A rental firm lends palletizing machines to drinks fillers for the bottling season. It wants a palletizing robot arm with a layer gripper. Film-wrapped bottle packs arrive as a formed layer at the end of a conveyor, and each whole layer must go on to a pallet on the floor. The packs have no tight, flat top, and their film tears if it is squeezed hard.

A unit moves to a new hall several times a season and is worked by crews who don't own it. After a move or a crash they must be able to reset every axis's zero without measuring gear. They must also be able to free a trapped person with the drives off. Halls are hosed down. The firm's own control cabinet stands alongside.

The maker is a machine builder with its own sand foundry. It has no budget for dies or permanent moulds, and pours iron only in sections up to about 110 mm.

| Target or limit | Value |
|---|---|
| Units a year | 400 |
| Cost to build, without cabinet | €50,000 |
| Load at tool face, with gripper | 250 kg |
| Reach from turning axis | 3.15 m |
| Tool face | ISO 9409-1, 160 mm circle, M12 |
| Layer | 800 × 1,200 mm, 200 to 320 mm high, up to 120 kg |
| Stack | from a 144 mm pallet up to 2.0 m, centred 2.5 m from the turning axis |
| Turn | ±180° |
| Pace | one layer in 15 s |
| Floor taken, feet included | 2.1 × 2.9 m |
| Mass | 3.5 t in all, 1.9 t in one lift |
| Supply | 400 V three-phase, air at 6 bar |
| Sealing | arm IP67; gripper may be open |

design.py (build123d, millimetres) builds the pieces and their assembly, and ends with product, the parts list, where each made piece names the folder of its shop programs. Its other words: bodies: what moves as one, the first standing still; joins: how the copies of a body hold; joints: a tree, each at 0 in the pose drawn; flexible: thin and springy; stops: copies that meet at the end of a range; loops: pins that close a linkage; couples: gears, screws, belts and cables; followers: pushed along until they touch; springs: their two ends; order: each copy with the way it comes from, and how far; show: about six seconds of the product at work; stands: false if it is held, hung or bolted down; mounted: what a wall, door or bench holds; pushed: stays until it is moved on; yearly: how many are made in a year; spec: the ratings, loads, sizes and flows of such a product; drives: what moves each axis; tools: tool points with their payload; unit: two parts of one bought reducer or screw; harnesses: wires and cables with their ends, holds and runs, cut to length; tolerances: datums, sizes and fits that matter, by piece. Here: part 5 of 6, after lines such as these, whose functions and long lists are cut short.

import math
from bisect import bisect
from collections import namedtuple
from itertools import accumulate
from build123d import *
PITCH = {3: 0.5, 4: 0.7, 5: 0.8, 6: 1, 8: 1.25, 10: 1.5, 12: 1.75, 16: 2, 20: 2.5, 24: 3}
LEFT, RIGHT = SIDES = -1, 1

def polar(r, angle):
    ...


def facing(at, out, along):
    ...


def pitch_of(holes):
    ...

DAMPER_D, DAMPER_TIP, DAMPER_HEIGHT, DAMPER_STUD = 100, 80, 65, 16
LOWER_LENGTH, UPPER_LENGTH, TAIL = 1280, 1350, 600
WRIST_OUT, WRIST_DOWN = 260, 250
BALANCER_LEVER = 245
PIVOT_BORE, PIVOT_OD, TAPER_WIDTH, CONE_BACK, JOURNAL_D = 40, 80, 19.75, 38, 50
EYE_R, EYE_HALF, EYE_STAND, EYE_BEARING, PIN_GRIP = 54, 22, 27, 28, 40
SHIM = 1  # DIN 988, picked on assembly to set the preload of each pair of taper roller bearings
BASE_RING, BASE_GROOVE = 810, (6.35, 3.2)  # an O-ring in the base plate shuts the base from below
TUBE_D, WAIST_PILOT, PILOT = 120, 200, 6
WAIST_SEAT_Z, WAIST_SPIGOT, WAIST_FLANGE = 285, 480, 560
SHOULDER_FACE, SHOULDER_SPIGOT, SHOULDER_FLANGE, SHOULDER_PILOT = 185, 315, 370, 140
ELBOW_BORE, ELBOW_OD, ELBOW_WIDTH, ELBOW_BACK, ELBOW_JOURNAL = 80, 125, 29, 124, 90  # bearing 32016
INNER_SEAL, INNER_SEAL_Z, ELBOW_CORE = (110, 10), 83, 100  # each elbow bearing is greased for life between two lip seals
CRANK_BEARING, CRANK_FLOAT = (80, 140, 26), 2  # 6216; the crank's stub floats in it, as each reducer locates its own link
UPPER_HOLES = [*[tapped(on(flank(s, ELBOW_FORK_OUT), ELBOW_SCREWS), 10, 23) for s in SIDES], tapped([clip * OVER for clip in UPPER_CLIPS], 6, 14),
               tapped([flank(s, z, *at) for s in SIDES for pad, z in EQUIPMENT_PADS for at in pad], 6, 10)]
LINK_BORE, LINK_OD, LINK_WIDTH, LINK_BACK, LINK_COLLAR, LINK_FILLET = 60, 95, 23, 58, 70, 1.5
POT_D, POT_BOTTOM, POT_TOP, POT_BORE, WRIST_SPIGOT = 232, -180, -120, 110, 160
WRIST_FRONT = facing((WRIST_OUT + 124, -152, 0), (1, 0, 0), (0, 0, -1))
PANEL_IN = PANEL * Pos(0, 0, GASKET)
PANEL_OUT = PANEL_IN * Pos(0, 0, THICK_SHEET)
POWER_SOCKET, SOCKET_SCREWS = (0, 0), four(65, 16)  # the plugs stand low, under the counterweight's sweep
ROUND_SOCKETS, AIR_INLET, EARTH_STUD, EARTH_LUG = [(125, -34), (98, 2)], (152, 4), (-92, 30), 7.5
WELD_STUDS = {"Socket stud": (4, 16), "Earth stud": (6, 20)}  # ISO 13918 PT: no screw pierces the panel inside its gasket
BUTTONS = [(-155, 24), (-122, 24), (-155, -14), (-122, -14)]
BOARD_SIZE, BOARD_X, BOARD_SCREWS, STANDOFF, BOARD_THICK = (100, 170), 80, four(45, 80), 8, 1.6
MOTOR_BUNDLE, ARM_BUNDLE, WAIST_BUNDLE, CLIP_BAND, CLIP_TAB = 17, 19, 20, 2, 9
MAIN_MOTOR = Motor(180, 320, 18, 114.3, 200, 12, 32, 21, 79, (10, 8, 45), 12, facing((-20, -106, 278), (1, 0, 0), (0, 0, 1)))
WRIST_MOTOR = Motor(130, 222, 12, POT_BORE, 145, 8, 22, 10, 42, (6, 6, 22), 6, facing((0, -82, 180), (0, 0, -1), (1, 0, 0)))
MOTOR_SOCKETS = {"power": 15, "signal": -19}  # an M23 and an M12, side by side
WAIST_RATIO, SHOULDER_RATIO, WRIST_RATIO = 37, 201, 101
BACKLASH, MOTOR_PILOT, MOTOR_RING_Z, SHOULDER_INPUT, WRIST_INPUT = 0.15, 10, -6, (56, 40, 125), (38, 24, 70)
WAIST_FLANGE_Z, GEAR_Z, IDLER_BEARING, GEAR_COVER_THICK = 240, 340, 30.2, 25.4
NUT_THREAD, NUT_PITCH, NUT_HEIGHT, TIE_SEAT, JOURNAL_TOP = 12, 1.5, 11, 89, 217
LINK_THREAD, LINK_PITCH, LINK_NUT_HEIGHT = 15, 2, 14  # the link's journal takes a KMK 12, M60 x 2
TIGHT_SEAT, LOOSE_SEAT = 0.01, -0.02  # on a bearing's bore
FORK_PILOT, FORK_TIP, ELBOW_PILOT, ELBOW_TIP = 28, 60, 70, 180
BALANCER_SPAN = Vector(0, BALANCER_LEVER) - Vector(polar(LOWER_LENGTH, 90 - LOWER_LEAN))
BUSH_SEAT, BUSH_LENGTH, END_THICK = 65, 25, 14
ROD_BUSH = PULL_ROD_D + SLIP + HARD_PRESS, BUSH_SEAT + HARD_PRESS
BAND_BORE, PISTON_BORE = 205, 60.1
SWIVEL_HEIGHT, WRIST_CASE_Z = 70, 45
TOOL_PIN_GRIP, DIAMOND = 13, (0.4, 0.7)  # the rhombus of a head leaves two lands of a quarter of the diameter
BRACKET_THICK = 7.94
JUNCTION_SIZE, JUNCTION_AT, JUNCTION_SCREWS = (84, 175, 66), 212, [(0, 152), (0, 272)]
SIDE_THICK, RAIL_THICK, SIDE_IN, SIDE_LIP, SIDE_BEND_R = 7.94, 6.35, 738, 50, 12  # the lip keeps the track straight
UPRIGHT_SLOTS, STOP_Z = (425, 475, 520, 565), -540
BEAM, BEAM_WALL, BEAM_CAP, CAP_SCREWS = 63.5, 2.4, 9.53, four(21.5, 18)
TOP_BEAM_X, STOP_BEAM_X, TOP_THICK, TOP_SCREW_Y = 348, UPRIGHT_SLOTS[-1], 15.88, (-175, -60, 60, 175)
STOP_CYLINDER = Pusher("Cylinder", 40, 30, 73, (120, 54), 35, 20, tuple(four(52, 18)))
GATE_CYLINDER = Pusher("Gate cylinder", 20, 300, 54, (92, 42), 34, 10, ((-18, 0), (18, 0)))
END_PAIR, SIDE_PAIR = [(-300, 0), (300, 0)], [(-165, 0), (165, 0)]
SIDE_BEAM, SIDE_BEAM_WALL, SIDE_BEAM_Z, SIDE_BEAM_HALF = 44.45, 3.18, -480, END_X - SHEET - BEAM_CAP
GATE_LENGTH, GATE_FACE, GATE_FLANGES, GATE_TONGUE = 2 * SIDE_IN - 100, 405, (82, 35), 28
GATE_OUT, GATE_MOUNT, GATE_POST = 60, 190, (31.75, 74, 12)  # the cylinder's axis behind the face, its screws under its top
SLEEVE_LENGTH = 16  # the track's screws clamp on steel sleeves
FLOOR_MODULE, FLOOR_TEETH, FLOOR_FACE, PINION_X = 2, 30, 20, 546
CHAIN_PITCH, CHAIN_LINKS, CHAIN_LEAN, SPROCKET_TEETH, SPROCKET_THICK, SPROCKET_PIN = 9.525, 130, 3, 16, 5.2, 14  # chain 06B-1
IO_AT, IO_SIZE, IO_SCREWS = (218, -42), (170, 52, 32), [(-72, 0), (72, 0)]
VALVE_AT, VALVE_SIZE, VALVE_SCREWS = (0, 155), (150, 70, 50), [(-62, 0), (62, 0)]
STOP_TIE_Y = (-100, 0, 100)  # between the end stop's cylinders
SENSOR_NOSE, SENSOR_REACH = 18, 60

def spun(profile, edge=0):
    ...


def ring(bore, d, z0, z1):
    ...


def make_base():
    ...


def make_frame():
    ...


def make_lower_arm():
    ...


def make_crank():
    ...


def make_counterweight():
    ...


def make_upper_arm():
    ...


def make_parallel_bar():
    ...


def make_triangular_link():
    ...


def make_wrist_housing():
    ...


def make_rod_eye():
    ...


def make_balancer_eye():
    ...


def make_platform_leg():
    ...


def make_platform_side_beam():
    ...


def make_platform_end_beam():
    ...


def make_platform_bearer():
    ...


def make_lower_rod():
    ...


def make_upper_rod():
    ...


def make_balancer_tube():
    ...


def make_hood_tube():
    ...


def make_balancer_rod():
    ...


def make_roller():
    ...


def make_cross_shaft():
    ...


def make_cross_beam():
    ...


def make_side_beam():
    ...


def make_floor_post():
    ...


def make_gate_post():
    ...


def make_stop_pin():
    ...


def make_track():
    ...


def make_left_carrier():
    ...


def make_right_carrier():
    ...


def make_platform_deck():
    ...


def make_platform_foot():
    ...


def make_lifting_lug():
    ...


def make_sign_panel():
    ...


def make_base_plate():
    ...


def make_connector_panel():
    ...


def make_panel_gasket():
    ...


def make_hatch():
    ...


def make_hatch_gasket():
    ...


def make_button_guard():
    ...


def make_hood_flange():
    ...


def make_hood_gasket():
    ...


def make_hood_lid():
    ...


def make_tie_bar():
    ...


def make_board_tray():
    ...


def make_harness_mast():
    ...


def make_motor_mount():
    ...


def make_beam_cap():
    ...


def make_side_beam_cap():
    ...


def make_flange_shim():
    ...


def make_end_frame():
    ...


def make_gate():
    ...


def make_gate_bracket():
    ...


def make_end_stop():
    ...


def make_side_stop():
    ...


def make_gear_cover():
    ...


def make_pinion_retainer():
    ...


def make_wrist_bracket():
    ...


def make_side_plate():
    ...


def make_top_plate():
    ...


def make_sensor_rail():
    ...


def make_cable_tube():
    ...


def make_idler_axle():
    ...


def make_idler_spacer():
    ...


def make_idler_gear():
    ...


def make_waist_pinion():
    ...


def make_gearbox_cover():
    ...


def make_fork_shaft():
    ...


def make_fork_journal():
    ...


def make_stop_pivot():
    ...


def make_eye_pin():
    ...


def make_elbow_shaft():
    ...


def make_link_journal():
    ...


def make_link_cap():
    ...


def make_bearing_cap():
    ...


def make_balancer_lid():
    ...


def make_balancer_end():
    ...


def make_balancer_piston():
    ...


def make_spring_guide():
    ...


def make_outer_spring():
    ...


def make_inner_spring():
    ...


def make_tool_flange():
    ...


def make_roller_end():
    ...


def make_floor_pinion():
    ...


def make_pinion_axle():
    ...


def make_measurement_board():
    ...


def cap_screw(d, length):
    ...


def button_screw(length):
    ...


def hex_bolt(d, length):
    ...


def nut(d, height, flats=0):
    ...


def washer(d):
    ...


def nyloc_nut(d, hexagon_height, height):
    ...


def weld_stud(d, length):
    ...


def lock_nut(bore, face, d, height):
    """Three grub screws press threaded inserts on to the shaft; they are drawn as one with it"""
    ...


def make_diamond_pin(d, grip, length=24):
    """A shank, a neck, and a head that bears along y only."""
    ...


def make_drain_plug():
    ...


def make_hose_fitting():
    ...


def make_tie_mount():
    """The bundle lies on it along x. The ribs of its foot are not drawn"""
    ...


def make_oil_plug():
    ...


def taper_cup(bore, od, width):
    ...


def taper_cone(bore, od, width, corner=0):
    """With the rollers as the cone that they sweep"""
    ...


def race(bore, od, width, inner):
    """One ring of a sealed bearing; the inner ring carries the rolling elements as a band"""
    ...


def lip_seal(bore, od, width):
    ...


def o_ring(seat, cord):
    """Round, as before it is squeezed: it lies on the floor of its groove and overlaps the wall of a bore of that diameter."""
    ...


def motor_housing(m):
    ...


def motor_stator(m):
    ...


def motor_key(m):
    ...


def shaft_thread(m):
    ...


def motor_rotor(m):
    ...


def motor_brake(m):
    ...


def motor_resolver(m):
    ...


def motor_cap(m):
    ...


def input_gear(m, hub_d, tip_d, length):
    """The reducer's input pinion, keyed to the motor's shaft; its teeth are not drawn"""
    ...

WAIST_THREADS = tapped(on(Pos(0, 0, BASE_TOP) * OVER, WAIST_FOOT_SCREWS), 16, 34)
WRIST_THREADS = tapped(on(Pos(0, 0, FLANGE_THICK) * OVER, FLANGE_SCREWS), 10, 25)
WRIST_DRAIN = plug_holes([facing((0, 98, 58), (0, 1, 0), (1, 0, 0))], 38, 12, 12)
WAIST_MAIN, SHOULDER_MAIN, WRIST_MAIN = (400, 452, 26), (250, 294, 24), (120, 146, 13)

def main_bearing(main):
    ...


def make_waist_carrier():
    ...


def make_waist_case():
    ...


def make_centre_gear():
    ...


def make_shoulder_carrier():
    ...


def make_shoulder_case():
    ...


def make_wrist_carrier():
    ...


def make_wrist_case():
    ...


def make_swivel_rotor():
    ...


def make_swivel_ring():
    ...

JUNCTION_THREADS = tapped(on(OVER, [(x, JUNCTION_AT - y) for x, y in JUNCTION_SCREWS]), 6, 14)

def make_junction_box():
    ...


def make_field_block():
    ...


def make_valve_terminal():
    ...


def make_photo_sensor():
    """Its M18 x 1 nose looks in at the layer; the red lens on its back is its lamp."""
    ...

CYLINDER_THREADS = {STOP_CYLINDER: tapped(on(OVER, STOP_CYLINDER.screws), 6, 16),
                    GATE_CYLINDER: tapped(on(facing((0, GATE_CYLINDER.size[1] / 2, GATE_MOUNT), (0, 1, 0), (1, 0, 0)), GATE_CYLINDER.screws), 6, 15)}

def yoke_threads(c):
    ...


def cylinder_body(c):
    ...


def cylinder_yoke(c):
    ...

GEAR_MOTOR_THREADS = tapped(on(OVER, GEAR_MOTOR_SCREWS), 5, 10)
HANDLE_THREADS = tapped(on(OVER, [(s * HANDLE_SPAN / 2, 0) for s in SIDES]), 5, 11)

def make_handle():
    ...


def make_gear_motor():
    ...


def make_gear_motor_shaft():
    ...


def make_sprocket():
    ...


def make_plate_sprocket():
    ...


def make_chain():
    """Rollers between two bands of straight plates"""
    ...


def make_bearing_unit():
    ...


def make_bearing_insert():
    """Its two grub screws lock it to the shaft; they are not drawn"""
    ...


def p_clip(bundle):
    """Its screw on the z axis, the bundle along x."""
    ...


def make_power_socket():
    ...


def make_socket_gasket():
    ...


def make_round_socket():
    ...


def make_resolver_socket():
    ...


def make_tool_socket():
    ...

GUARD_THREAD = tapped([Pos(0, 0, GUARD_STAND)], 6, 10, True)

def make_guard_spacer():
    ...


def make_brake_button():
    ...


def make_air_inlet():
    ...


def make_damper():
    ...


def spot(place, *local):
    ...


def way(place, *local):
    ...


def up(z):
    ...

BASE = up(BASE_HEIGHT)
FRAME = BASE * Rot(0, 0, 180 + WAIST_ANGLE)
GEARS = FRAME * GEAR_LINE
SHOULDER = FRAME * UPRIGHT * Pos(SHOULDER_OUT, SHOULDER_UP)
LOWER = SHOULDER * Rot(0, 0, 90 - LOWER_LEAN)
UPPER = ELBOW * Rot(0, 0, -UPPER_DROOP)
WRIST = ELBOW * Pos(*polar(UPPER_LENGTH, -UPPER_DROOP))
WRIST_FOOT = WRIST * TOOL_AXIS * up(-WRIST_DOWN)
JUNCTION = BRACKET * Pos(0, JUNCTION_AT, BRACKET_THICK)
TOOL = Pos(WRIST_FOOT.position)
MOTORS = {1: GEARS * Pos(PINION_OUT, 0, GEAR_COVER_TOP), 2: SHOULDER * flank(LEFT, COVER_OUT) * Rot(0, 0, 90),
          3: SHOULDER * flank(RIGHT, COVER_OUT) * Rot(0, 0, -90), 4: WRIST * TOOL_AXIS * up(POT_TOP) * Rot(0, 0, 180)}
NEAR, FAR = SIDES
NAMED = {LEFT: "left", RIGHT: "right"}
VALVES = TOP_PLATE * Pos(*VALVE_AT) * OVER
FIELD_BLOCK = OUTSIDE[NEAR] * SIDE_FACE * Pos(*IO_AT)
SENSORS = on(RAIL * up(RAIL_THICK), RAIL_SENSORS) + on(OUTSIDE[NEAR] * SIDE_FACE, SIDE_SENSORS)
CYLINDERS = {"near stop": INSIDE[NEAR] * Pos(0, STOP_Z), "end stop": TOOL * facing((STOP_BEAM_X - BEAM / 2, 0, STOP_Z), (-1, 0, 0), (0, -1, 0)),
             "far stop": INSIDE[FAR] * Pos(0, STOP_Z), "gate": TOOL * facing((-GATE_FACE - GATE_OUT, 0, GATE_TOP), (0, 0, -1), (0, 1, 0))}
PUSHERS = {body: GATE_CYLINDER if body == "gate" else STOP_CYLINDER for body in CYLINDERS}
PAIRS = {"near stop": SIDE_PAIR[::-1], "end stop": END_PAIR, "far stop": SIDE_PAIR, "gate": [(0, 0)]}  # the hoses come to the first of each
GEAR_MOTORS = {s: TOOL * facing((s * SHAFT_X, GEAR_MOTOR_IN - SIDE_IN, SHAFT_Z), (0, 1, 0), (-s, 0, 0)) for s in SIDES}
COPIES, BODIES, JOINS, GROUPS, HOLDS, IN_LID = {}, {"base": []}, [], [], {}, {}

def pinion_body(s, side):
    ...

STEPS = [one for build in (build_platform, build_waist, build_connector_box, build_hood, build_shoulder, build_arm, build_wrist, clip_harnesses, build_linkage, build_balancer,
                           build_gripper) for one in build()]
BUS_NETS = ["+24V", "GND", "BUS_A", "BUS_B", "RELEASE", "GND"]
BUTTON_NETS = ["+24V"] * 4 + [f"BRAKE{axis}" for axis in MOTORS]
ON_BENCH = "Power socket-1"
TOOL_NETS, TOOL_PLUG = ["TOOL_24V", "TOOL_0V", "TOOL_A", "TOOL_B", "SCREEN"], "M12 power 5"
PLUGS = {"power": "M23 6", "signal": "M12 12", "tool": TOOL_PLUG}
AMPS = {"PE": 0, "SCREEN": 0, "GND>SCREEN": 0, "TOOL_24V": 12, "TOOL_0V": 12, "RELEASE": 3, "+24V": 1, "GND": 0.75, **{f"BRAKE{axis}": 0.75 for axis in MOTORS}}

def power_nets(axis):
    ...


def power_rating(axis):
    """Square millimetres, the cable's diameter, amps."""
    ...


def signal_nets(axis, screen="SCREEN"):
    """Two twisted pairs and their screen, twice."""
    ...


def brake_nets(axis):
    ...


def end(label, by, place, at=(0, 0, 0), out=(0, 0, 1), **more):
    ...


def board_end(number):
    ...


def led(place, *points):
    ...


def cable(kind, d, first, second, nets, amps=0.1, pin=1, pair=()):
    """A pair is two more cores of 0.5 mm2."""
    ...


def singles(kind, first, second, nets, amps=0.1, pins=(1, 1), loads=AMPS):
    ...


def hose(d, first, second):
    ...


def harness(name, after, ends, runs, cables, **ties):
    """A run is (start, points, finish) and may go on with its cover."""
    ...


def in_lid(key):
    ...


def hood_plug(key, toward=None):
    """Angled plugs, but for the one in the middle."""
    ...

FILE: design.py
def axis_harness(axis):
    m, cap = (WRIST_MOTOR, "Wrist motor cap-1") if axis == 4 else (MAIN_MOTOR, f"Main motor cap-{axis}")
    (mm2, d, amps), socket, ahead = power_rating(axis), MOTORS[axis] * m.socket, {3: way(FRAME, *polar(1, 205)), 4: way(FRAME, 1, 0, 0)}.get(axis)
    ends = {kind: end(cap, PLUGS[kind], socket, (x, 0, 0)) for kind, x in MOTOR_SOCKETS.items()}
    ends |= {f"hood {kind}": hood_plug(f"{kind} {axis}", ahead) for kind in MOTOR_SOCKETS}
    cables = [cable(f"4x{mm2} + 2x0.5 screened robot cable", d, "hood power", "power", power_nets(axis), amps, pair=brake_nets(axis)),
              cable("4x2x0.25 screened robot cable", 6.8, "hood signal", "signal", signal_nets(axis))]
    if axis < 4:
        deck, fork = f"deck {axis}", {"at": spot(socket, 8, 0, 135), "along": way(socket)}
        under = led(FRAME, (-115, -90, 550), (-120, -135, 470)) if axis == 3 else []  # below the crank
        runs = [("hood power", under, deck), ("hood signal", under, deck), (deck, led(GEARS if axis == 1 else FRAME, *MOTOR_WAYS[axis]), "fork", "braid"), ("fork", [], "power"), ("fork", [], "signal")]
        return harness(f"Axis {axis}", "Fork journal-3", ends, runs, cables, fork=fork)
    ends |= {"hood tool": hood_plug("tool", ahead), "hood air": end(IN_LID["air"], "fitting", in_lid("air"), (0, 0, 18)),
             "box": end("Junction box-1", TOOL_PLUG, JUNCTION, (JUNCTION_SIZE[0] / 2, -30, 24), (1, 0, 0), exit=[0, 0, -1]),
             "air": end("Junction box-1", "fitting", JUNCTION, (30, -JUNCTION_SIZE[1] / 2, 14), (0, -1, 0))}
    cables += [cable("4x2.5 robot cable with a screened pair", 9, "hood tool", "box", TOOL_NETS), hose(8, "hood air", "air")]
    runs = [*[(key, [], "mast") for key in ends if "hood" in key], ("mast", led(SHOULDER, (-30, -10, -10)), "foot"), ("foot", [], "head", "braid"),
            ("head", led(LOWER, (LOWER_LENGTH - 60, 48, 0)) + led(UPPER, (-62, 10, 0), (-25, 150, 0)), "saddle"), ("saddle", [], "forearm", "braid"),
            ("forearm", led(UPPER, (1080, 40, 0), (1220, -75, -10)) + led(WRIST, (-10, -125, -90)), "wrist", "braid"),
            ("wrist", led(WRIST, (228, -60, -108)), "power"), ("wrist", [], "signal"), ("wrist", led(WRIST, (340, -90, -110)), "box"), ("wrist", led(WRIST, (340, -100, -90)), "air")]
    return harness("Axis 4", "Fork journal-3", ends, runs, cables)


def lead(name, first, second, kind, points=(), tie=None, beyond=()):
    """One cable or hose on the gripper."""
    if not tie:
        return harness(name, None, {"a": first, "b": second}, [("a", led(TOOL, *points), "b")], kind)
    return harness(name, None, {"a": first, "b": second}, [("a", led(TOOL, *points), "tie"), ("tie", led(TOOL, *beyond), "b")], kind, tie=tie)


def cylinder_lead(body, valve_face, port_face, ties, ways, beyond=()):
    """A cylinder's two hoses and the lead of its two switches."""
    ends = {}
    for key, label, face in (("valve", "Valve terminal-1", valve_face), ("cylinder", BODIES[body][0].replace("yoke", "body"), port_face)):
        ends |= {f"{key} air": end(label, "fitting", face, (-12, 0, 0), row=way(face, 1, 0, 0), pitch=14), f"{key} plug": end(label, "M8 4", face, (18, 0, 0))}
    holds = {f"tie {k}": tie for k, tie in enumerate(ties, 1)}
    names = list(holds)
    runs = [("valve air", [], names[0]), ("valve plug", [], names[0]), *[(a, led(TOOL, *points), b) for a, b, points in zip(names, names[1:], ways)],
            (names[-1], led(TOOL, *beyond), "cylinder air"), (names[-1], led(TOOL, *beyond), "cylinder plug")]
    cables = [*[hose(6, "valve air", "cylinder air")] * 2, cable("4x0.25 cable", 4.4, "valve plug", "cylinder plug", ["24V", "OUT", "0V", "HOME"])]
    return harness(body.capitalize(), "Chain-4", ends, runs, cables, **holds)


def pair_hoses(body):
    """From the second ports of a stop's first cylinder to its other one."""
    ends, place = {}, CYLINDERS[body]
    for key, yoke, (x, _) in zip("ab", BODIES[body], PAIRS[body]):
        out = -math.copysign(1, x)
        ends[key] = end(yoke.replace("yoke", "body"), "fitting", place, (x + out * STOP_CYLINDER.size[0] / 2, 0, 30), (out, 0, 0), row=way(place), pitch=14)
    ties = {f"tie {k}": HOLDS["stop", y] for k, y in enumerate(STOP_TIE_Y, 1) if body == "end stop"}
    runs = [(a, [] if ties else led(place, (0, -12, 30)), b) for a, b in zip(["a", *ties], [*ties, "b"])]
    return harness(f"{body.capitalize()} pair", "Chain-4", ends, runs, [hose(6, "a", "b")] * 2, **ties)


def cylinder_leads():
    def valve_face(x, y):
        return TOOL * facing((VALVE_AT[0] + x * VALVE_SIZE[0] / 2 - 40 * abs(y), VALVE_AT[1] + y * VALVE_SIZE[1] / 2, -112), (x, y, 0), (abs(y), abs(x), 0))

    leads = []
    for k, (body, side) in enumerate((("near stop", NEAR), ("far stop", FAR)), 1):
        web = {"tie": f"Side plate-{k}", "at": spot(TOOL, -314, side * (SIDE_IN - 7), -300), "along": [0, 0, 1]}
        port = TOOL * facing((SIDE_PAIR[0][0] - STOP_CYLINDER.size[0] / 2, side * (SIDE_IN - 55), STOP_Z), (-1, 0, 0), (0, side, 0))
        leads.append(cylinder_lead(body, valve_face(0, side), port, [HOLDS[LEFT, side * 520], web], [[(-320, side * 690, -130)]], [(-318, side * (SIDE_IN - 55), SIDE_BEAM_Z)]))
    end_port = TOOL * facing((STOP_BEAM_X - BEAM / 2 - 25, END_PAIR[1][0], STOP_Z + STOP_CYLINDER.size[1] / 2), (0, 0, 1), (0, 1, 0))
    gate_port = TOOL * facing((-GATE_FACE - GATE_OUT, GATE_CYLINDER.size[0] / 2, -125), (0, 1, 0), (0, 0, 1))
    drop = {"at": spot(TOOL, 505, END_PAIR[1][0] + 20, -390), "along": [0, 0, 1]}
    return leads + [cylinder_lead("end stop", valve_face(1, 0), end_port, [HOLDS[RIGHT, 225], drop], [[(470, 250, -180)]]),
                    cylinder_lead("gate", valve_face(-1, 0), gate_port, [HOLDS[LEFT, 225]], []), *[pair_hoses(body) for body, pair in PAIRS.items() if pair[1:]]]


def panel_harnesses():
    panel, inward = BASE * PANEL_OUT, (0, 0, -1)
    bus = {"socket": end("Signal socket-1", "solder", panel, (*ROUND_SOCKETS[0], -16), inward), "board": board_end(5)}
    buttons = {f"button{k}": end(f"Brake button-{k}", "solder", panel, (*at, -30), inward) for k, at in enumerate(BUTTONS, 1)}
    wires = [[BUTTON_NETS[k + 4 * pin - 5], f"board.{k + 4 * pin - 4}", f"button{k}.{pin}", f"AWG22 {colour}", 0.75] for k in MOTORS for pin, colour in ((1, "red"), (2, "grey"))]
    earth = {"stud": end("Nut M6-1", "ring M6", BASE * PANEL_IN, (EARTH_STUD[0], EARTH_STUD[1] - 6, -EARTH_LUG), (0, -1, 0), row=way(panel, *inward)),
             "socket": end("Power socket-1", "ferrule", panel, (-50, POWER_SOCKET[1] - 10, -26), inward)}
    return [harness("Bus", ON_BENCH, bus, [("socket", led(BASE, (-535, -150, 60)), "board")], []) | {"wires": singles("AWG20", "socket", "board", BUS_NETS, loads=AMPS | {"GND": 1.5})},
            harness("Brake buttons", ON_BENCH, {**buttons, "board": board_end(6)}, [(key, [], "fork") for key in ("board", *buttons)], [],
                    fork={"at": spot(BASE, -510, 145, 90), "along": [1, 0, 0]}) | {"wires": wires},
            harness("Earth", ON_BENCH, earth, [("stud", [], "socket")], []) | {"wires": [["PE", "stud.1", "socket.1", "2.5 mm2 green-yellow"]]}]

def gripper_harnesses():
    supply, small = [cable("4x2.5 cable with a screened pair", 9, "a", "b", TOOL_NETS)], ["24V", "0V", "A", "B"]
    box_x, inward, down = WRIST_FRONT.position.X - WRIST_OUT + BRACKET_THICK + 40, (0, 0, -1), (0, -1, 0)
    leads = [harness("Swivel", None, {"a": end("Junction box-1", TOOL_PLUG, JUNCTION, (8, -JUNCTION_SIZE[1] / 2, 40), down),
                                      "b": end("Swivel ring-1", TOOL_PLUG, WRIST_FOOT, (box_x, 8, -15))}, [("a", [], "b", "conduit 17")], supply),
             lead("Swivel air", end("Junction box-1", "fitting", JUNCTION, (-24, -JUNCTION_SIZE[1] / 2, 40), down), end("Swivel ring-1", "fitting", WRIST_FOOT, (box_x, -24, -15)), [hose(8, "a", "b")]),
             lead("Gripper supply", end("Swivel rotor-1", TOOL_PLUG, TOOL, (0, -22, -SWIVEL_HEIGHT - 8), inward), end("Field block-1", TOOL_PLUG, FIELD_BLOCK, (15, 0, 0), inward),
                  supply, [(120, -110, -190)], HOLDS[RIGHT, -360]),
             lead("Gripper air", end("Swivel rotor-1", "fitting", TOOL, (0, 22, -SWIVEL_HEIGHT - 8), inward), end("Valve terminal-1", "fitting", VALVES, (11, 0, VALVE_SIZE[2])), [hose(8, "a", "b")], [(5, 90, -200)]),
             lead("Valves", end("Valve terminal-1", "M12 4", VALVES, (50, VALVE_SIZE[1] / 2, 25), (0, 1, 0)), end("Field block-1", "M12 4", FIELD_BLOCK, (-15, 0, 0), inward),
                  [cable("4x0.34 cable", 4.7, "a", "b", small, amps=0.5)], [(140, 20, -116), (300, -90, -112)], HOLDS[RIGHT, -280], [(300, -480, -110)])]
    for k, s in enumerate(SIDES, 1):
        leads.append(lead(f"Floor motor {k}", end(f"Gear motor-{k}", "M12 power 4", GEAR_MOTORS[s], (24, 0, 200)), end("Field block-1", "M12 power 4", FIELD_BLOCK, (44 * s, 0, 0), inward),
                          [cable("4x0.75 cable", 6.2, "a", "b", small, amps=5.4)], [(s * 430, -315, -90)], HOLDS[s, -440], [(s * 310, -560, -110)]))
    for k, (place, x) in enumerate(zip(SENSORS, (-25, 0, -50, 40)), 1):
        leads.append(lead(f"Sensor {k}", end("Field block-1", "M8 3", FIELD_BLOCK, (x, -IO_SIZE[1] / 2, 16), down), end(f"Photo sensor-{k}", "M8 3", place, (0, 24, 16), (0, 1, 0)),
                          [cable("3x0.34 cable", 4.4, "a", "b", ["24V", "0V", f"SEEN{k}"])], SENSOR_WAYS[k - 1]))
    return leads + cylinder_leads()


MOTOR_WAYS = {1: [(430, -125, 455), (560, -115, 580)], 2: [(0, 470, 440), (230, 620, 470)], 3: [(-90, -450, 440), (70, -620, 490)]}
SENSOR_WAYS = [(60, -762, -140), (-110, -766, -135)], [(120, -762, -165), (10, -766, -160)], [(40, -756, -118), (-270, -756, -120), (-330, -770, -300)], [(325, -770, -270)]
CUT_LENGTHS = {
    "Bus": [125], "Brake buttons": [70, 65, 70, 60, 65], "Earth": [80],
    "Waist power": [285, 285, 285, 290, 690, 220, 205, 250, 210],
    "Waist signal": [190, 170, 160, 165, 305, 690, 275, 210, 230, 225, 205, 200, 235, 225, 300],
    "Waist air": [1100], "Oil drain": [345],
    "Axis 1": [275, 315, 585, 72, 105], "Axis 2": [305, 330, 805, 72, 105], "Axis 3": [350, 325, 730, 72, 105],
    "Axis 4": [160, 235, 155, 215, 580, 695, 675, 430, 1155, 160, 195, 355, 335], "Swivel": [150], "Swivel air": [245], "Gripper supply": [570, 380],
    "Gripper air": [265], "Valves": [530, 485], "Floor motor 1": [270, 715], "Floor motor 2": [270, 310], "Sensor 1": [425], "Sensor 2": [305], "Sensor 3": [815],
    "Sensor 4": [360], "Near stop": [745, 735, 380, 320, 295], "Far stop": [485, 490, 380, 320, 295], "End stop": [300, 260, 410, 135, 95],
    "Gate": [300, 260, 255, 220], "Near stop pair": [220], "Far stop pair": [220], "End stop pair": [148, 102, 102, 148],
}


def copies(name, piece):
    return [place * piece for place in COPIES[name]]


if __name__ == "__main__":
    assembly = Compound(children=[
        *copies("Platform foot", make_platform_foot()),  # Platform foot
        *copies("Platform leg", make_platform_leg()),  # Platform leg
        *copies("Platform side beam", make_platform_side_beam()),  # Platform side beam
        *copies("Platform end beam", make_platform_end_beam()),  # Platform end beam
        *copies("Platform bearer", make_platform_bearer()),  # Platform bearer
        *copies("Platform deck", make_platform_deck()),  # Platform deck
        *copies("Lifting lug", make_lifting_lug()),  # Lifting lug
        *copies("Sign panel", make_sign_panel()),  # Sign panel
        *copies("Base plate", make_base_plate()),  # Base plate
        *copies("Nut M20", nut(20, 18)),  # Nut M20
        *copies("Dowel 16x40", spun(ring(0, 16, 0, 40), 1.6)),  # Dowel 16x40
        *copies("Base O-ring", Torus((BASE_RING - BASE_GROOVE[0]) / 2 + 2, 2)),  # Base O-ring
        *copies("Waist case", make_waist_case()),  # Waist case
        *copies("Waist carrier", make_waist_carrier()),  # Waist carrier
        *copies("Waist main bearing", main_bearing(WAIST_MAIN)),  # Waist main bearing
        *copies("Waist lip seal", lip_seal(WAIST_MAIN[0] + 16, WAIST_MAIN[1], 12)),  # Waist lip seal
        *copies("Waist O-ring", o_ring(WAIST_SPIGOT, 4)),  # Waist O-ring
        *copies("Centre gear", make_centre_gear()),  # Centre gear
        *copies("Frame", make_frame()),  # Frame
        *copies("Base", make_base()),  # Base
        *copies("Cable tube", make_cable_tube()),  # Cable tube
        *copies("Shaft seal 120", lip_seal(TUBE_D, 150, 12)),  # Shaft seal 120
        *copies("Stop pin", make_stop_pin()),  # Stop pin
        *copies("Stop pivot", make_stop_pivot()),  # Stop pivot
        *copies("Washer M24", washer(24)),  # Washer M24
        *copies("Idler gear", make_idler_gear()),  # Idler gear
        *copies("Bearing 3208 outer", race(PIVOT_BORE, PIVOT_OD, IDLER_BEARING, False)),  # Bearing 3208 outer
        *copies("Bearing 3208 inner", race(PIVOT_BORE, PIVOT_OD, IDLER_BEARING, True)),  # Bearing 3208 inner
        *copies("Idler axle", make_idler_axle()),  # Idler axle
        *copies("Idler spacer", make_idler_spacer()),  # Idler spacer
        *copies("Gear cover", make_gear_cover()),  # Gear cover
        *copies("Lock nut", lock_nut(PIVOT_BORE, 50, 58, NUT_HEIGHT)),  # Lock nut
        *copies("Dowel 8x24", spun(ring(0, 8, 0, 24), 0.8)),  # Dowel 8x24
        *copies("Oil plug", make_oil_plug()),  # Oil plug
        *copies("Drain plug", make_drain_plug()),  # Drain plug
        *copies("Hose fitting", make_hose_fitting()),  # Hose fitting
        *copies("P-clip 17", p_clip(17)),  # P-clip 17
        *copies("Main motor housing", motor_housing(MAIN_MOTOR)),  # Main motor housing
        *copies("Main motor stator", motor_stator(MAIN_MOTOR)),  # Main motor stator
        *copies("Main motor brake", motor_brake(MAIN_MOTOR)),  # Main motor brake
        *copies("Main motor resolver", motor_resolver(MAIN_MOTOR)),  # Main motor resolver
        *copies("Main motor cap", motor_cap(MAIN_MOTOR)),  # Main motor cap
        *copies("Main motor O-ring", o_ring(MAIN_MOTOR.spigot, 3)),  # Main motor O-ring
        *copies("Main motor rotor", motor_rotor(MAIN_MOTOR)),  # Main motor rotor
        *copies("Main motor key", motor_key(MAIN_MOTOR)),  # Main motor key
        *copies("Waist pinion", make_waist_pinion()),  # Waist pinion
        *copies("Pinion retainer", make_pinion_retainer()),  # Pinion retainer
        *copies("Harness mast", make_harness_mast()),  # Harness mast
        *copies("P-clip 19", p_clip(ARM_BUNDLE)),  # P-clip 19
        *copies("Screen clip 20", p_clip(WAIST_BUNDLE)),  # Screen clip 20
        *copies("Nyloc nut M6", nyloc_nut(6, 5.2, 7)),  # Nyloc nut M6
        *copies("Damper", make_damper()),  # Damper
        *copies("Lower arm", make_lower_arm()),  # Lower arm
        *copies("Bearing 32016 cup", taper_cup(ELBOW_BORE, ELBOW_OD, ELBOW_WIDTH)),  # Bearing 32016 cup
        *copies("Bearing 32016 cone", taper_cone(ELBOW_BORE, ELBOW_OD, ELBOW_WIDTH)),  # Bearing 32016 cone
        *copies("Shim ring 70", spun(ring(ELBOW_PILOT + 0.1, ELBOW_BORE - 0.2, 0, SHIM))),  # Shim ring 70
        *copies("Shaft seal 90", lip_seal(ELBOW_JOURNAL, ELBOW_OD, 12)),  # Shaft seal 90
        *copies("Shaft seal 80", lip_seal(ELBOW_BORE + LOOSE_SEAT, *INNER_SEAL)),  # Shaft seal 80
        *copies("Bearing 6216 outer", race(*CRANK_BEARING, False)),  # Bearing 6216 outer
        *copies("Bearing 6216 inner", race(*CRANK_BEARING, True)),  # Bearing 6216 inner
        *copies("Crank", make_crank()),  # Crank
        *copies("Shoulder case", make_shoulder_case()),  # Shoulder case
        *copies("Shoulder carrier", make_shoulder_carrier()),  # Shoulder carrier
        *copies("Shoulder main bearing", main_bearing(SHOULDER_MAIN)),  # Shoulder main bearing
        *copies("Shoulder lip seal", lip_seal(SHOULDER_MAIN[0] + 16, SHOULDER_MAIN[1], 12)),  # Shoulder lip seal
        *copies("Shoulder O-ring", o_ring(SHOULDER_SPIGOT, 4)),  # Shoulder O-ring
        *copies("Gearbox cover", make_gearbox_cover()),  # Gearbox cover
        *copies("Washer M12", washer(12)),  # Washer M12
        *copies("Shoulder input gear", input_gear(MAIN_MOTOR, *SHOULDER_INPUT)),  # Shoulder input gear
        *copies("Counterweight", make_counterweight()),  # Counterweight
        *copies("Parallel bar", make_parallel_bar()),  # Parallel bar
        *copies("Bearing 30208 cup", taper_cup(PIVOT_BORE, PIVOT_OD, TAPER_WIDTH)),  # Bearing 30208 cup
        *copies("Bearing 30208 cone", taper_cone(PIVOT_BORE, PIVOT_OD, TAPER_WIDTH)),  # Bearing 30208 cone
        *copies("Shim ring 28", spun(ring(FORK_PILOT + 0.1, PIVOT_BORE - 0.2, 0, SHIM))),  # Shim ring 28
        *copies("Shaft seal 50", lip_seal(JOURNAL_D, PIVOT_OD, 8)),  # Shaft seal 50
        *copies("Fork shaft", make_fork_shaft()),  # Fork shaft
        *copies("Fork journal", make_fork_journal()),  # Fork journal
        *copies("Upper arm", make_upper_arm()),  # Upper arm
        *copies("Elbow shaft", make_elbow_shaft()),  # Elbow shaft
        *copies("Link journal", make_link_journal()),  # Link journal
        *copies("Flange shim", make_flange_shim()),  # Flange shim
        *copies("Wrist housing", make_wrist_housing()),  # Wrist housing
        *copies("Eye pin", make_eye_pin()),  # Eye pin
        *copies("Wrist case", make_wrist_case()),  # Wrist case
        *copies("Wrist carrier", make_wrist_carrier()),  # Wrist carrier
        *copies("Wrist main bearing", main_bearing(WRIST_MAIN)),  # Wrist main bearing
        *copies("Wrist lip seal", lip_seal(WRIST_MAIN[0] + 16, WRIST_MAIN[1], 8)),  # Wrist lip seal
        *copies("Wrist O-ring", o_ring(WRIST_SPIGOT, 3)),  # Wrist O-ring
        *copies("Tool flange", make_tool_flange()),  # Tool flange
        *copies("Dowel 12x24", spun(ring(0, 12, 0, 24), 1.2)),  # Dowel 12x24
        *copies("Diamond pin 12x24", make_diamond_pin(12, TOOL_PIN_GRIP)),  # Diamond pin 12x24
        *copies("Wrist motor housing", motor_housing(WRIST_MOTOR)),  # Wrist motor housing
        *copies("Wrist motor stator", motor_stator(WRIST_MOTOR)),  # Wrist motor stator
        *copies("Wrist motor brake", motor_brake(WRIST_MOTOR)),  # Wrist motor brake
        *copies("Wrist motor resolver", motor_resolver(WRIST_MOTOR)),  # Wrist motor resolver
        *copies("Wrist motor cap", motor_cap(WRIST_MOTOR)),  # Wrist motor cap
        *copies("Wrist motor O-ring", o_ring(WRIST_MOTOR.spigot, 3)),  # Wrist motor O-ring
        *copies("Wrist motor rotor", motor_rotor(WRIST_MOTOR)),  # Wrist motor rotor
        *copies("Wrist motor key", motor_key(WRIST_MOTOR)),  # Wrist motor key
        *copies("Wrist input gear", input_gear(WRIST_MOTOR, *WRIST_INPUT)),  # Wrist input gear
        *copies("Wrist bracket", make_wrist_bracket()),  # Wrist bracket
        *copies("Junction box", make_junction_box()),  # Junction box
        *copies("Upper rod", make_upper_rod()),  # Upper rod
        *copies("Rod eye", make_rod_eye()),  # Rod eye
        *copies("Bearing 22208 outer", race(PIVOT_BORE, PIVOT_OD, EYE_BEARING, False)),  # Bearing 22208 outer
        *copies("Bearing 22208 inner", race(PIVOT_BORE, PIVOT_OD, EYE_BEARING, True)),  # Bearing 22208 inner
        *copies("Triangular link", make_triangular_link()),  # Triangular link
        *copies("Bearing 32012 cup", taper_cup(LINK_BORE, LINK_OD, LINK_WIDTH)),  # Bearing 32012 cup
        *copies("Bearing 32012 cone", taper_cone(LINK_BORE, LINK_OD, LINK_WIDTH, LINK_FILLET)),  # Bearing 32012 cone
        *copies("Shaft seal 70", lip_seal(LINK_COLLAR, LINK_OD, 10)),  # Shaft seal 70
        *copies("Link lock nut", lock_nut(LINK_BORE, 73, 80, LINK_NUT_HEIGHT)),  # Link lock nut
        *copies("Link cap", make_link_cap()),  # Link cap
        *copies("Bearing cap", make_bearing_cap()),  # Bearing cap
        *copies("Lower rod", make_lower_rod()),  # Lower rod
        *copies("Balancer rod", make_balancer_rod()),  # Balancer rod
        *copies("Balancer piston", make_balancer_piston()),  # Balancer piston
        *copies("Guide band", spun(ring(BAND_BORE, BAND_BORE + 3, 0, 9.7))),  # Guide band
        *copies("Inner spring", make_inner_spring()),  # Inner spring
        *copies("Outer spring", make_outer_spring()),  # Outer spring
        *copies("Spring guide", make_spring_guide()),  # Spring guide
        *copies("Balancer end", make_balancer_end()),  # Balancer end
        *copies("Rod bush", spun(ring(*ROD_BUSH, 0, BUSH_LENGTH), 0.5)),  # Rod bush
        *copies("Balancer tube", make_balancer_tube()),  # Balancer tube
        *copies("Balancer lid", make_balancer_lid()),  # Balancer lid
        *copies("Balancer eye", make_balancer_eye()),  # Balancer eye
        *copies("Connector panel", make_connector_panel()),  # Connector panel
        *copies("Board tray", make_board_tray()),  # Board tray
        *copies("Signal socket", make_round_socket()),  # Signal socket
        *copies("Supply socket", make_round_socket()),  # Supply socket
        *copies("Resolver socket", make_resolver_socket()),  # Resolver socket
        *copies("Tool socket", make_tool_socket()),  # Tool socket
        *copies("Panel nut", nut(20, 3, 24)),  # Panel nut
        *copies("Brake button", make_brake_button()),  # Brake button
        *copies("Air inlet", make_air_inlet()),  # Air inlet
        *copies("Serrated lock washer", spun(ring(6.4, 11, 0, 0.7))),  # Serrated lock washer
        *copies("Nut M6", nut(6, 5.2)),  # Nut M6
        *copies("Board spacer", spun(ring(3.2, 6, 0, STANDOFF))),  # Board spacer
        *copies("Measurement board", make_measurement_board()),  # Measurement board
        *copies("Power socket", make_power_socket()),  # Power socket
        *copies("Socket gasket", make_socket_gasket()),  # Socket gasket
        *copies("Socket stud", weld_stud(*WELD_STUDS["Socket stud"])),  # Socket stud
        *copies("Earth stud", weld_stud(*WELD_STUDS["Earth stud"])),  # Earth stud
        *copies("Nyloc nut M4", nyloc_nut(4, 3.2, 5)),  # Nyloc nut M4
        *copies("Panel gasket", make_panel_gasket()),  # Panel gasket
        *copies("Guard spacer", make_guard_spacer()),  # Guard spacer
        *copies("Button guard", make_button_guard()),  # Button guard
        *copies("Hatch gasket", make_hatch_gasket()),  # Hatch gasket
        *copies("Hatch", make_hatch()),  # Hatch
        *copies("Hood tube", make_hood_tube()),  # Hood tube
        *copies("Tie bar", make_tie_bar()),  # Tie bar
        *copies("Hood flange", make_hood_flange()),  # Hood flange
        *copies("Hood gasket", make_hood_gasket()),  # Hood gasket
        *copies("Hood lid", make_hood_lid()),  # Hood lid
        *copies("Top plate", make_top_plate()),  # Top plate
        *copies("Cross beam", make_cross_beam()),  # Cross beam
        *copies("Beam cap", make_beam_cap()),  # Beam cap
        *copies("Tie mount", make_tie_mount()),  # Tie mount
        *copies("Nyloc nut M8", nyloc_nut(8, 6.8, 9.2)),  # Nyloc nut M8
        *copies("Valve terminal", make_valve_terminal()),  # Valve terminal
        *copies("Side plate", make_side_plate()),  # Side plate
        *copies("Side beam", make_side_beam()),  # Side beam
        *copies("Side beam cap", make_side_beam_cap()),  # Side beam cap
        *copies("Track", make_track()),  # Track
        *copies("Track sleeve", spun(ring(6.4, 8, 0, SLEEVE_LENGTH))),  # Track sleeve
        *copies("Floor post", make_floor_post()),  # Floor post
        *copies("Gate post", make_gate_post()),  # Gate post
        *copies("Bearing unit", make_bearing_unit()),  # Bearing unit
        *copies("Bearing insert", make_bearing_insert()),  # Bearing insert
        *copies("Cylinder body", cylinder_body(STOP_CYLINDER)),  # Cylinder body
        *copies("Cylinder yoke", cylinder_yoke(STOP_CYLINDER)),  # Cylinder yoke
        *copies("Side stop", make_side_stop()),  # Side stop
        *copies("Motor mount", make_motor_mount()),  # Motor mount
        *copies("Washer M8", washer(8)),  # Washer M8
        *copies("Gear motor", make_gear_motor()),  # Gear motor
        *copies("Gear motor shaft", make_gear_motor_shaft()),  # Gear motor shaft
        *copies("Sprocket", make_sprocket()),  # Sprocket
        *copies("Spring pin", spun(ring(3, 5, -16, 16))),  # Spring pin
        *copies("End stop", make_end_stop()),  # End stop
        *copies("End frame", make_end_frame()),  # End frame
        *copies("Handle", make_handle()),  # Handle
        *copies("Right carrier", make_right_carrier()),  # Right carrier
        *copies("Left carrier", make_left_carrier()),  # Left carrier
        *copies("Roller", make_roller()),  # Roller
        *copies("Roller end", make_roller_end()),  # Roller end
        *copies("Cross shaft", make_cross_shaft()),  # Cross shaft
        *copies("Floor pinion", make_floor_pinion()),  # Floor pinion
        *copies("Plate sprocket", make_plate_sprocket()),  # Plate sprocket
        *copies("Pinion axle", make_pinion_axle()),  # Pinion axle
        *copies("Gate bracket", make_gate_bracket()),  # Gate bracket
        *copies("Gate cylinder body", cylinder_body(GATE_CYLINDER)),  # Gate cylinder body
        *copies("Gate cylinder yoke", cylinder_yoke(GATE_CYLINDER)),  # Gate cylinder yoke
        *copies("Gate", make_gate()),  # Gate
        *copies("Chain", make_chain()),  # Chain
        *copies("Sensor rail", make_sensor_rail()),  # Sensor rail
        *copies("Photo sensor", make_photo_sensor()),  # Photo sensor
        *copies("Sensor lens", spun(ring(0, 26, 32, 35), 1)),  # Sensor lens
        *copies("Sensor nut", nut(SENSOR_NOSE, 4, 24)),  # Sensor nut
        *copies("Field block", make_field_block()),  # Field block
        *copies("Swivel rotor", make_swivel_rotor()),  # Swivel rotor
        *copies("Swivel ring", make_swivel_ring()),  # Swivel ring
        *copies("Bolt M12x30", hex_bolt(12, 30)),  # Bolt M12x30
        *copies("Bolt M24x90", hex_bolt(24, 90)),  # Bolt M24x90
        *copies("Button screw M6x12", button_screw(12)),  # Button screw M6x12
        *copies("Button screw M6x16", button_screw(16)),  # Button screw M6x16
        *copies("Button screw M6x20", button_screw(20)),  # Button screw M6x20
        *copies("Screw M3x14", cap_screw(3, 14)),  # Screw M3x14
        *copies("Screw M4x14", cap_screw(4, 14)),  # Screw M4x14
        *copies("Screw M5x12", cap_screw(5, 12)),  # Screw M5x12
        *copies("Screw M6x12", cap_screw(6, 12)),  # Screw M6x12
        *copies("Screw M6x16", cap_screw(6, 16)),  # Screw M6x16
        *copies("Screw M6x20", cap_screw(6, 20)),  # Screw M6x20
        *copies("Screw M6x25", cap_screw(6, 25)),  # Screw M6x25
        *copies("Screw M6x30", cap_screw(6, 30)),  # Screw M6x30
        *copies("Screw M6x40", cap_screw(6, 40)),  # Screw M6x40
        *copies("Screw M6x50", cap_screw(6, 50)),  # Screw M6x50
        *copies("Screw M8x20", cap_screw(8, 20)),  # Screw M8x20
        *copies("Screw M8x25", cap_screw(8, 25)),  # Screw M8x25
        *copies("Screw M8x40", cap_screw(8, 40)),  # Screw M8x40
        *copies("Screw M10x25", cap_screw(10, 25)),  # Screw M10x25
        *copies("Screw M10x30", cap_screw(10, 30)),  # Screw M10x30
        *copies("Screw M10x40", cap_screw(10, 40)),  # Screw M10x40
        *copies("Screw M12x30", cap_screw(12, 30)),  # Screw M12x30
        *copies("Screw M12x35", cap_screw(12, 35)),  # Screw M12x35
        *copies("Screw M12x65", cap_screw(12, 65)),  # Screw M12x65
        *copies("Screw M12x70", cap_screw(12, 70)),  # Screw M12x70
        *copies("Screw M12x80", cap_screw(12, 80)),  # Screw M12x80
        *copies("Screw M12x110", cap_screw(12, 110)),  # Screw M12x110
        *copies("Screw M16x65", cap_screw(16, 65)),  # Screw M16x65
        *copies("Screw M16x160", cap_screw(16, 160)),  # Screw M16x160
        *copies("Screw M20x65", cap_screw(20, 65)),  # Screw M20x65
        *copies("Screw M20x120", cap_screw(20, 120)),  # Screw M20x120
        *copies("Screw M20x200", cap_screw(20, 200)),  # Screw M20x200
    ])

# ==== Product

WHITE, GREY, STEEL_GREY = "#f2f1ec paint", "#6b6d72 paint", "#85888c paint"
IRON, LIGHT_CAST, STRUCTURAL, TOUGH, PLATE_ALLOY = "ductile iron", "aluminium A356", "mild steel S235", "alloy steel 42CrMo4", "aluminium 5052-H32"


def made(material, finish, *names):
    return {name: {"folder": name.lower().replace(" ", "_"), "material": material, "finish": finish} for name in names}


def thread(male, d, pitch, place, length):
    return {"male": male, "d": d, "pitch": pitch, "from": spot(place), "to": spot(place, 0, 0, -length)}


def threads(holes):
    return [thread(False, holes.d, pitch_of(holes), place, holes.thread) for place in holes.places]


THREADS = {"Waist carrier": threads(WAIST_THREADS), "Wrist carrier": threads(WRIST_THREADS), "Junction box": threads(JUNCTION_THREADS),
           "Main motor rotor": threads(shaft_thread(MAIN_MOTOR)), "Wrist motor rotor": threads(shaft_thread(WRIST_MOTOR)),
           **{f"{c.name} {part}": threads(holes) for c in CYLINDER_THREADS for part, holes in (("body", CYLINDER_THREADS[c]), ("yoke", yoke_threads(c)))},
           "Gear motor": threads(GEAR_MOTOR_THREADS), "Handle": threads(HANDLE_THREADS), "Guard spacer": [*threads(GUARD_THREAD), thread(True, 6, PITCH[6], Pos(), 15)],
           "Lock nut": [thread(False, PIVOT_BORE, NUT_PITCH, up(NUT_HEIGHT), NUT_HEIGHT)], "Panel nut": [thread(False, 20, 1.5, up(3), 3)],
           "Oil plug": [thread(True, 16, 1.5, Pos(), 10.5)], "Photo sensor": [thread(True, SENSOR_NOSE, 1, Pos(), SENSOR_REACH)], "Sensor nut": [thread(False, SENSOR_NOSE, 1, up(4), 4)],
           "Damper": [thread(True, 12, PITCH[12], Pos(), DAMPER_STUD)], "Drain plug": [thread(True, 12, 1.5, up(1), 10)], "Wrist case": threads(WRIST_DRAIN),
           "Hose fitting": [thread(True, 12, 1.5, up(3), 11)], "Link lock nut": [thread(False, LINK_BORE, LINK_PITCH, up(LINK_NUT_HEIGHT), LINK_NUT_HEIGHT)],
           **{name: [thread(True, d, PITCH[d], up(length), length - 2)] for name, (d, length) in WELD_STUDS.items()},
           **{name: [thread(True, 20, 1.5, Pos(), 14)] for name in ("Signal socket", "Supply socket", "Resolver socket", "Tool socket", "Brake button", "Air inlet")}}
STEEL, RUBBER, PLASTIC, ALLOY, BRASS = ("steel", "steel"), ("rubber NBR", "black rubber"), ("PA6", "black plastic"), ("aluminium", "aluminium"), ("brass", "nickel")
STANDARDS = {"Screw": "ISO4762", "Button screw": "ISO7380", "Bolt": "ISO4017", "Nut": "ISO4032", "Nyloc nut": "ISO10511", "Washer": "ISO7089", "Dowel": "ISO2338"}
PAINTED, PAINTED_ALLOY = ("steel", WHITE), ("aluminium", WHITE)


def bought(sold_as, *parts):
    """Parts are (name, grams, (material, finish))."""
    return {name: {"bought": sold_as, "grams": grams, "material": material, "finish": finish, **({"threads": THREADS[name]} if name in THREADS else {})}
            for name, grams, (material, finish) in parts}


def standard(name):
    kind, size = name.rsplit(" ", 1)
    return {"bought": f"{STANDARDS[kind]} {size}"}


def servo(name, sold_as, kg):
    shares = (("housing", 250, PAINTED_ALLOY), ("stator", 360, ("steel", "copper")), ("rotor", 225, STEEL), ("brake", 120, STEEL), ("resolver", 12, STEEL),
              ("cap", 32, PAINTED_ALLOY), ("key", 0.65, STEEL), ("O-ring", 0.2, RUBBER))
    return bought(sold_as, *[(f"{name} {part}", kg * share, look) for part, share, look in shares])


def cycloidal(name, sold_as, gear, grams):
    parts = (f"{name} case", PAINTED), (f"{name} carrier", STEEL), (f"{name} main bearing", STEEL), (f"{name} lip seal", RUBBER), (f"{name} O-ring", RUBBER), (gear, STEEL)
    return bought(sold_as, *[(part, weight, look) for (part, look), weight in zip(parts, grams)])


def hinge(moves, on_body, place, name=None, axis=(0, 0, 1), **more):
    return {"name": name or moves, "type": "hinge", "on": on_body, "moves": moves, "at": spot(place), "axis": way(place, *axis), **more}


def slide(moves, on_body, place, axis=(0, 0, 1), **more):
    return {**hinge(moves, on_body, place, axis=axis, **more), "type": "slide"}


def loop(first, second, place):
    return {"between": [first, second], "at": spot(place), "axis": way(place)}


def from_pose(limits, angle):
    return [limit - angle for limit in limits]


def balancer_stroke(lean):
    return (Vector(0, BALANCER_LEVER) - Vector(polar(LOWER_LENGTH, 90 - lean))).length - BALANCER_SPAN.length


def thrust(body, bar):
    """Of the gate's cylinder, or of both cylinders of a stop."""
    return math.floor(len(PAIRS[body]) * bar / 10 * math.pi * PUSHERS[body].bore ** 2 / 4)


def floor_couples(k, s):
    near, far, shaft = pinion_body(s, NEAR), pinion_body(s, FAR), f"{NAMED[s]} shaft"
    return [{"follows": near, "drive": f"{NAMED[s]} floor", "ratio": -s * math.degrees(2 / FLOOR_MODULE / FLOOR_TEETH), "between": [f"Floor pinion-{k}", BODIES[f"{NAMED[s]} floor"][0]]},
            {"follows": shaft, "drive": near, "between": [f"Sprocket-{2 * k - 1}", f"Plate sprocket-{k}"], "belt": f"Chain-{k}"},
            {"follows": far, "drive": shaft, "between": [f"Plate sprocket-{k + 2}", f"Sprocket-{2 * k}"], "belt": f"Chain-{k + 2}"}]


def pose(seconds, waist=0, lower=0, upper=0, tool=0, floor=0, holding=False):
    stops = {body: c.stroke * holding for body, c in PUSHERS.items()}
    return {"move": {"axis 1": waist, "axis 2": lower, "axis 3": upper, "axis 4": tool, "left floor": floor, "right floor": floor, **stops}, "seconds": seconds}


FORWARD = 0, 0, -1
SPRING_SEATS = ("piston", "spring guide"), ("spring guide", "balancer")

product = {
    "name": "Palletizing robot with layer gripper",
    "yearly": 400,
    "pieces": {
        **made(IRON, WHITE, "Base", "Frame", "Lower arm", "Crank", "Parallel bar", "Triangular link", "Wrist housing"),
        **made(LIGHT_CAST, WHITE, "Upper arm", "Gearbox cover"),
        **made("cast steel", WHITE, "Counterweight", "Rod eye", "Balancer eye"),
        **made("cast iron", "cast iron", "Spring guide"),
        **made(STRUCTURAL, STEEL_GREY, "Platform foot", "Platform leg", "Platform side beam", "Platform end beam", "Platform bearer", "Platform deck", "Lifting lug"),
        **made(STRUCTURAL, "#b9bcba paint", "Sign panel"),
        **made(STRUCTURAL, WHITE, "Base plate", "Gear cover", "Harness mast", "Wrist bracket", "Hatch", "Upper rod", "Lower rod", "Balancer tube", "Balancer lid", "Balancer end",
               "Hood tube", "Tie bar", "Hood flange", "Hood lid", "Button guard"),
        **made(STRUCTURAL, GREY, "Gate bracket"),
        **made(STRUCTURAL, "zinc steel", "Connector panel", "Board tray"),
        **made(STRUCTURAL, "steel", "Balancer piston", "Idler spacer", "Pinion retainer"),
        **made(STRUCTURAL, "blackened steel", "Cable tube"),
        **made(TOUGH, WHITE, "Elbow shaft", "Link journal", "Fork shaft", "Fork journal"),
        **made(TOUGH, "blackened steel", "Eye pin", "Idler axle", "Tool flange"),
        **made(TOUGH, "steel", "Stop pivot"),
        **made("structural steel S355", "blackened steel", "Stop pin"),
        **made("case-hardening steel 16MnCr5", "steel", "Idler gear", "Waist pinion"),
        **made("spring steel", "blackened steel", "Outer spring", "Inner spring"),
        **made("aluminium 6061-T6", WHITE, "Bearing cap", "Link cap"),
        **made("aluminium 6061-T6", "aluminium", "Roller", "Left carrier", "Right carrier", "Floor post", "Gate post"),
        **made("aluminium 6061-T6", GREY, "Cross beam", "Beam cap", "Side beam", "Side beam cap"),
        **made(PLATE_ALLOY, GREY, "Side plate", "Top plate", "End frame", "Motor mount", "Sensor rail", "End stop", "Side stop", "Gate"),
        **made("stainless steel 304", "stainless steel", "Balancer rod", "Cross shaft", "Pinion axle", "Flange shim"),
        **made("acetal (POM)", "black plastic", "Track", "Roller end", "Floor pinion"),
        **made("rubber NBR", "black rubber", "Panel gasket", "Hatch gasket", "Hood gasket"),
        **made("FR4", "green plastic", "Measurement board"),
        **{name: standard(name) for name in COPIES if name.startswith(tuple(STANDARDS))},
        **servo("Main motor", "AC servo motor 400 V 8 kW, 24 Nm and 14 A at 3200 rpm, stall 29 Nm, peak 73 Nm, with resolver, PTC thermal protector and 24 V brake", 25),
        **servo("Wrist motor", "AC servo motor 400 V 2.2 kW, 5.1 Nm at 4100 rpm, stall 6.4 Nm 4.8 A, peak 18 Nm, with resolver, PTC thermal protector and 24 V brake", 10),
        **cycloidal("Waist", f"hollow cycloidal reducer size 500C, ratio {WAIST_RATIO}", "Centre gear", (58000, 72000, 4500, 180, 20, 14000)),
        **cycloidal("Shoulder", f"cycloidal reducer size 500N, ratio {SHOULDER_RATIO}", "Shoulder input gear", (23000, 34000, 2300, 90, 14, 1200)),
        **cycloidal("Wrist", f"cycloidal reducer size 60N, ratio {WRIST_RATIO}", "Wrist input gear", (3600, 5200, 350, 12, 4, 260)),
        **bought("taper roller bearing 30208", ("Bearing 30208 cup", 140, STEEL), ("Bearing 30208 cone", 280, STEEL)),
        **bought("taper roller bearing 32012", ("Bearing 32012 cup", 190, STEEL), ("Bearing 32012 cone", 400, STEEL)),
        **bought("taper roller bearing 32016", ("Bearing 32016 cup", 390, STEEL), ("Bearing 32016 cone", 880, STEEL)),
        **bought("sealed spherical roller bearing 22208-2RS 40x80x28", ("Bearing 22208 outer", 240, STEEL), ("Bearing 22208 inner", 330, STEEL)),
        **bought("double-row angular-contact bearing 3208", ("Bearing 3208 outer", 280, STEEL), ("Bearing 3208 inner", 310, STEEL)),
        **bought("sealed ball bearing 6216-2RS C3", ("Bearing 6216 outer", 700, STEEL), ("Bearing 6216 inner", 750, STEEL)),
        **bought("shaft seal 50x80x8 NBR", ("Shaft seal 50", 25, RUBBER)),
        **bought("shaft seal 70x95x10 NBR", ("Shaft seal 70", 40, RUBBER)),
        **bought("shaft seal 80x110x10 NBR", ("Shaft seal 80", 50, RUBBER)),
        **bought("shaft seal 90x125x12 NBR", ("Shaft seal 90", 70, RUBBER)),
        **bought("shaft seal 120x150x12 NBR", ("Shaft seal 120", 80, RUBBER)),
        **bought("shaft nut with three locking screws KMK 8 M40x1.5", ("Lock nut", 100, STEEL)),
        **bought("shaft nut with three locking screws KMK 12 M60x2", ("Link lock nut", 220, STEEL)),
        **bought("shim ring 28 x 40 x 1, steel, DIN 988", ("Shim ring 28", 5, STEEL)),
        **bought("shim ring 70 x 80 x 1, steel, DIN 988", ("Shim ring 70", 9, STEEL)),
        **bought("O-ring 800 x 4 NBR", ("Base O-ring", 40, RUBBER)),
        **bought("steel compression limiter M6 x 16, outside 8", ("Track sleeve", 2.3, STEEL)),
        **bought("serrated earthing lock washer DIN 6798 A6.4", ("Serrated lock washer", 0.4, STEEL)),
        **bought("screw plug DIN908 M16x1.5 with sealing ring", ("Oil plug", 28, STEEL)),
        **bought("taper screw plug DIN906 M12x1.5", ("Drain plug", 7, STEEL)),
        **bought("push-in fitting M12x1.5 for 10 mm hose", ("Hose fitting", 24, BRASS)),
        **bought("push-in cable tie mount for a 6.5 hole", ("Tie mount", 1.5, PLASTIC)),
        **bought("polyurethane buffer 100x65 M12, 95 Shore A, 1.8 kJ at 32 mm", ("Damper", 750, ("polyurethane rubber", "black rubber"))),
        **bought("cushioned P-clip 17 mm", ("P-clip 17", 12, STEEL)),
        **bought("cushioned P-clip 19 mm", ("P-clip 19", 15, STEEL)),
        **bought("bare tinned P-clip 20 mm, for earthing a screen", ("Screen clip 20", 14, STEEL)),
        "Guide band": {"bought": "PTFE guide tape 9.7 x 1.5", "grams": 20, "material": "PTFE", "finish": "brown plastic", "flexible": True},
        **bought("bronze bush with wiper 60 x 65 x 25, bore H8 once pressed in", ("Rod bush", 105, ("bronze", "bronze"))),
        **bought("heavy-duty panel socket size 24B, IP67, four 4-pole modules of 40 A 830 V", ("Power socket", 280, ALLOY)),
        **bought("flange gasket NBR for a housing of size 24B", ("Socket gasket", 5, RUBBER)),
        **bought("weld stud M4 x 16, ISO 13918 PT, steel 4.8, copper plated", ("Socket stud", 1.4, (STRUCTURAL, "zinc steel"))),
        **bought("weld stud M6 x 20, ISO 13918 PT, steel 4.8, copper plated", ("Earth stud", 3.7, (STRUCTURAL, "zinc steel"))),
        **bought("M23 signal panel socket IP67, 6 poles", ("Signal socket", 45, BRASS)),
        **bought("M23 power panel socket IP67, 5 poles and leading earth, 28 A 630 V", ("Supply socket", 50, BRASS)),

        **bought("M12 panel socket IP67, A-coded, 12 poles, 1.5 A 30 V, screened", ("Resolver socket", 25, BRASS)),
        **bought("M12 power panel socket IP67, L-coded, 4 poles and screen, 16 A 63 V", ("Tool socket", 30, BRASS)),
        **bought("hexagon spacer M6 x 15, male and female, steel", ("Guard spacer", 9, STEEL)),
        **bought("push button IP67 24 V 2 A", ("Brake button", 25, PLASTIC)),
        **bought("bulkhead push-in fitting 8 mm with sealing ring", ("Air inlet", 45, BRASS)),
        **bought("panel nut M20x1.5", ("Panel nut", 5, BRASS)),
        **bought("round spacer M3 x 8, bore 3.2, outside 6, nylon", ("Board spacer", 0.2, PLASTIC)),
        **bought("junction box IP67 175x84x66", ("Junction box", 900, ("aluminium", STEEL_GREY))),
        **bought("rotary union with slip ring, ISO 9409-1-160, 1 air, 4 x 24 V 16 A", ("Swivel rotor", 5200, PAINTED_ALLOY), ("Swivel ring", 2600, PAINTED_ALLOY)),
        **bought("fieldbus I/O block 24 V 16 A IP67, each port fused", ("Field block", 350, PLASTIC)),
        **bought("valve terminal 4 x 5/2 bistable 24 V 6 bar, with non-return valve, pressure sensor and 8 inputs", ("Valve terminal", 850, ALLOY)),
        **bought("photoelectric sensor 24 V, red light", ("Photo sensor", 85, PLASTIC), ("Sensor lens", 2, ("acrylic", "#ff2a2a plastic"))),
        **bought("guided air cylinder 40x30, 6 bar, 20 mm guide rods; the first of a pair with two position switches", ("Cylinder body", 650, ALLOY), ("Cylinder yoke", 950, STEEL)),
        **bought("guided air cylinder 20x300, 6 bar, with two position switches", ("Gate cylinder body", 2300, ALLOY), ("Gate cylinder yoke", 850, STEEL)),
        **bought("bow handle 120 x 35 M5", ("Handle", 35, ("aluminium", "black paint"))),
        **bought("sensor nut M18x1", ("Sensor nut", 6, BRASS)),
        **bought("hollow-shaft planetary gear motor 24 V 130 W, 11.5 Nm at 80 rpm, with driver, absolute encoder and brake",
                 ("Gear motor", 2600, ("steel", "black paint")), ("Gear motor shaft", 190, STEEL)),
        **bought("sprocket 06B-1, 16 teeth", ("Sprocket", 160, STEEL)),
        **bought("plate sprocket 06B-1, 16 teeth, bored and drilled", ("Plate sprocket", 60, STEEL)),
        **bought(f"roller chain 06B-1, {CHAIN_LINKS} links", ("Chain", 500, STEEL)),
        **bought("oval flange bearing unit, housing FL002, 5/8 inch bore", ("Bearing unit", 60, ALLOY), ("Bearing insert", 40, STEEL)),
        **bought("spring pin ISO 8752 5x32", ("Spring pin", 3, STEEL)),
        **bought("diamond locating pin 12x24, shank p6, head g6, hardened", ("Diamond pin 12x24", 18, STEEL)),
    },
    "bodies": BODIES,
    # Screws in tapped holes get thread-locking compound, and the faces that close an oil room flange sealant; neither is listed
    # Dowels, spring pins and shaft seals are drawn at their nominal sizes, without the oversize that they are sold with
    "joins": JOINS,
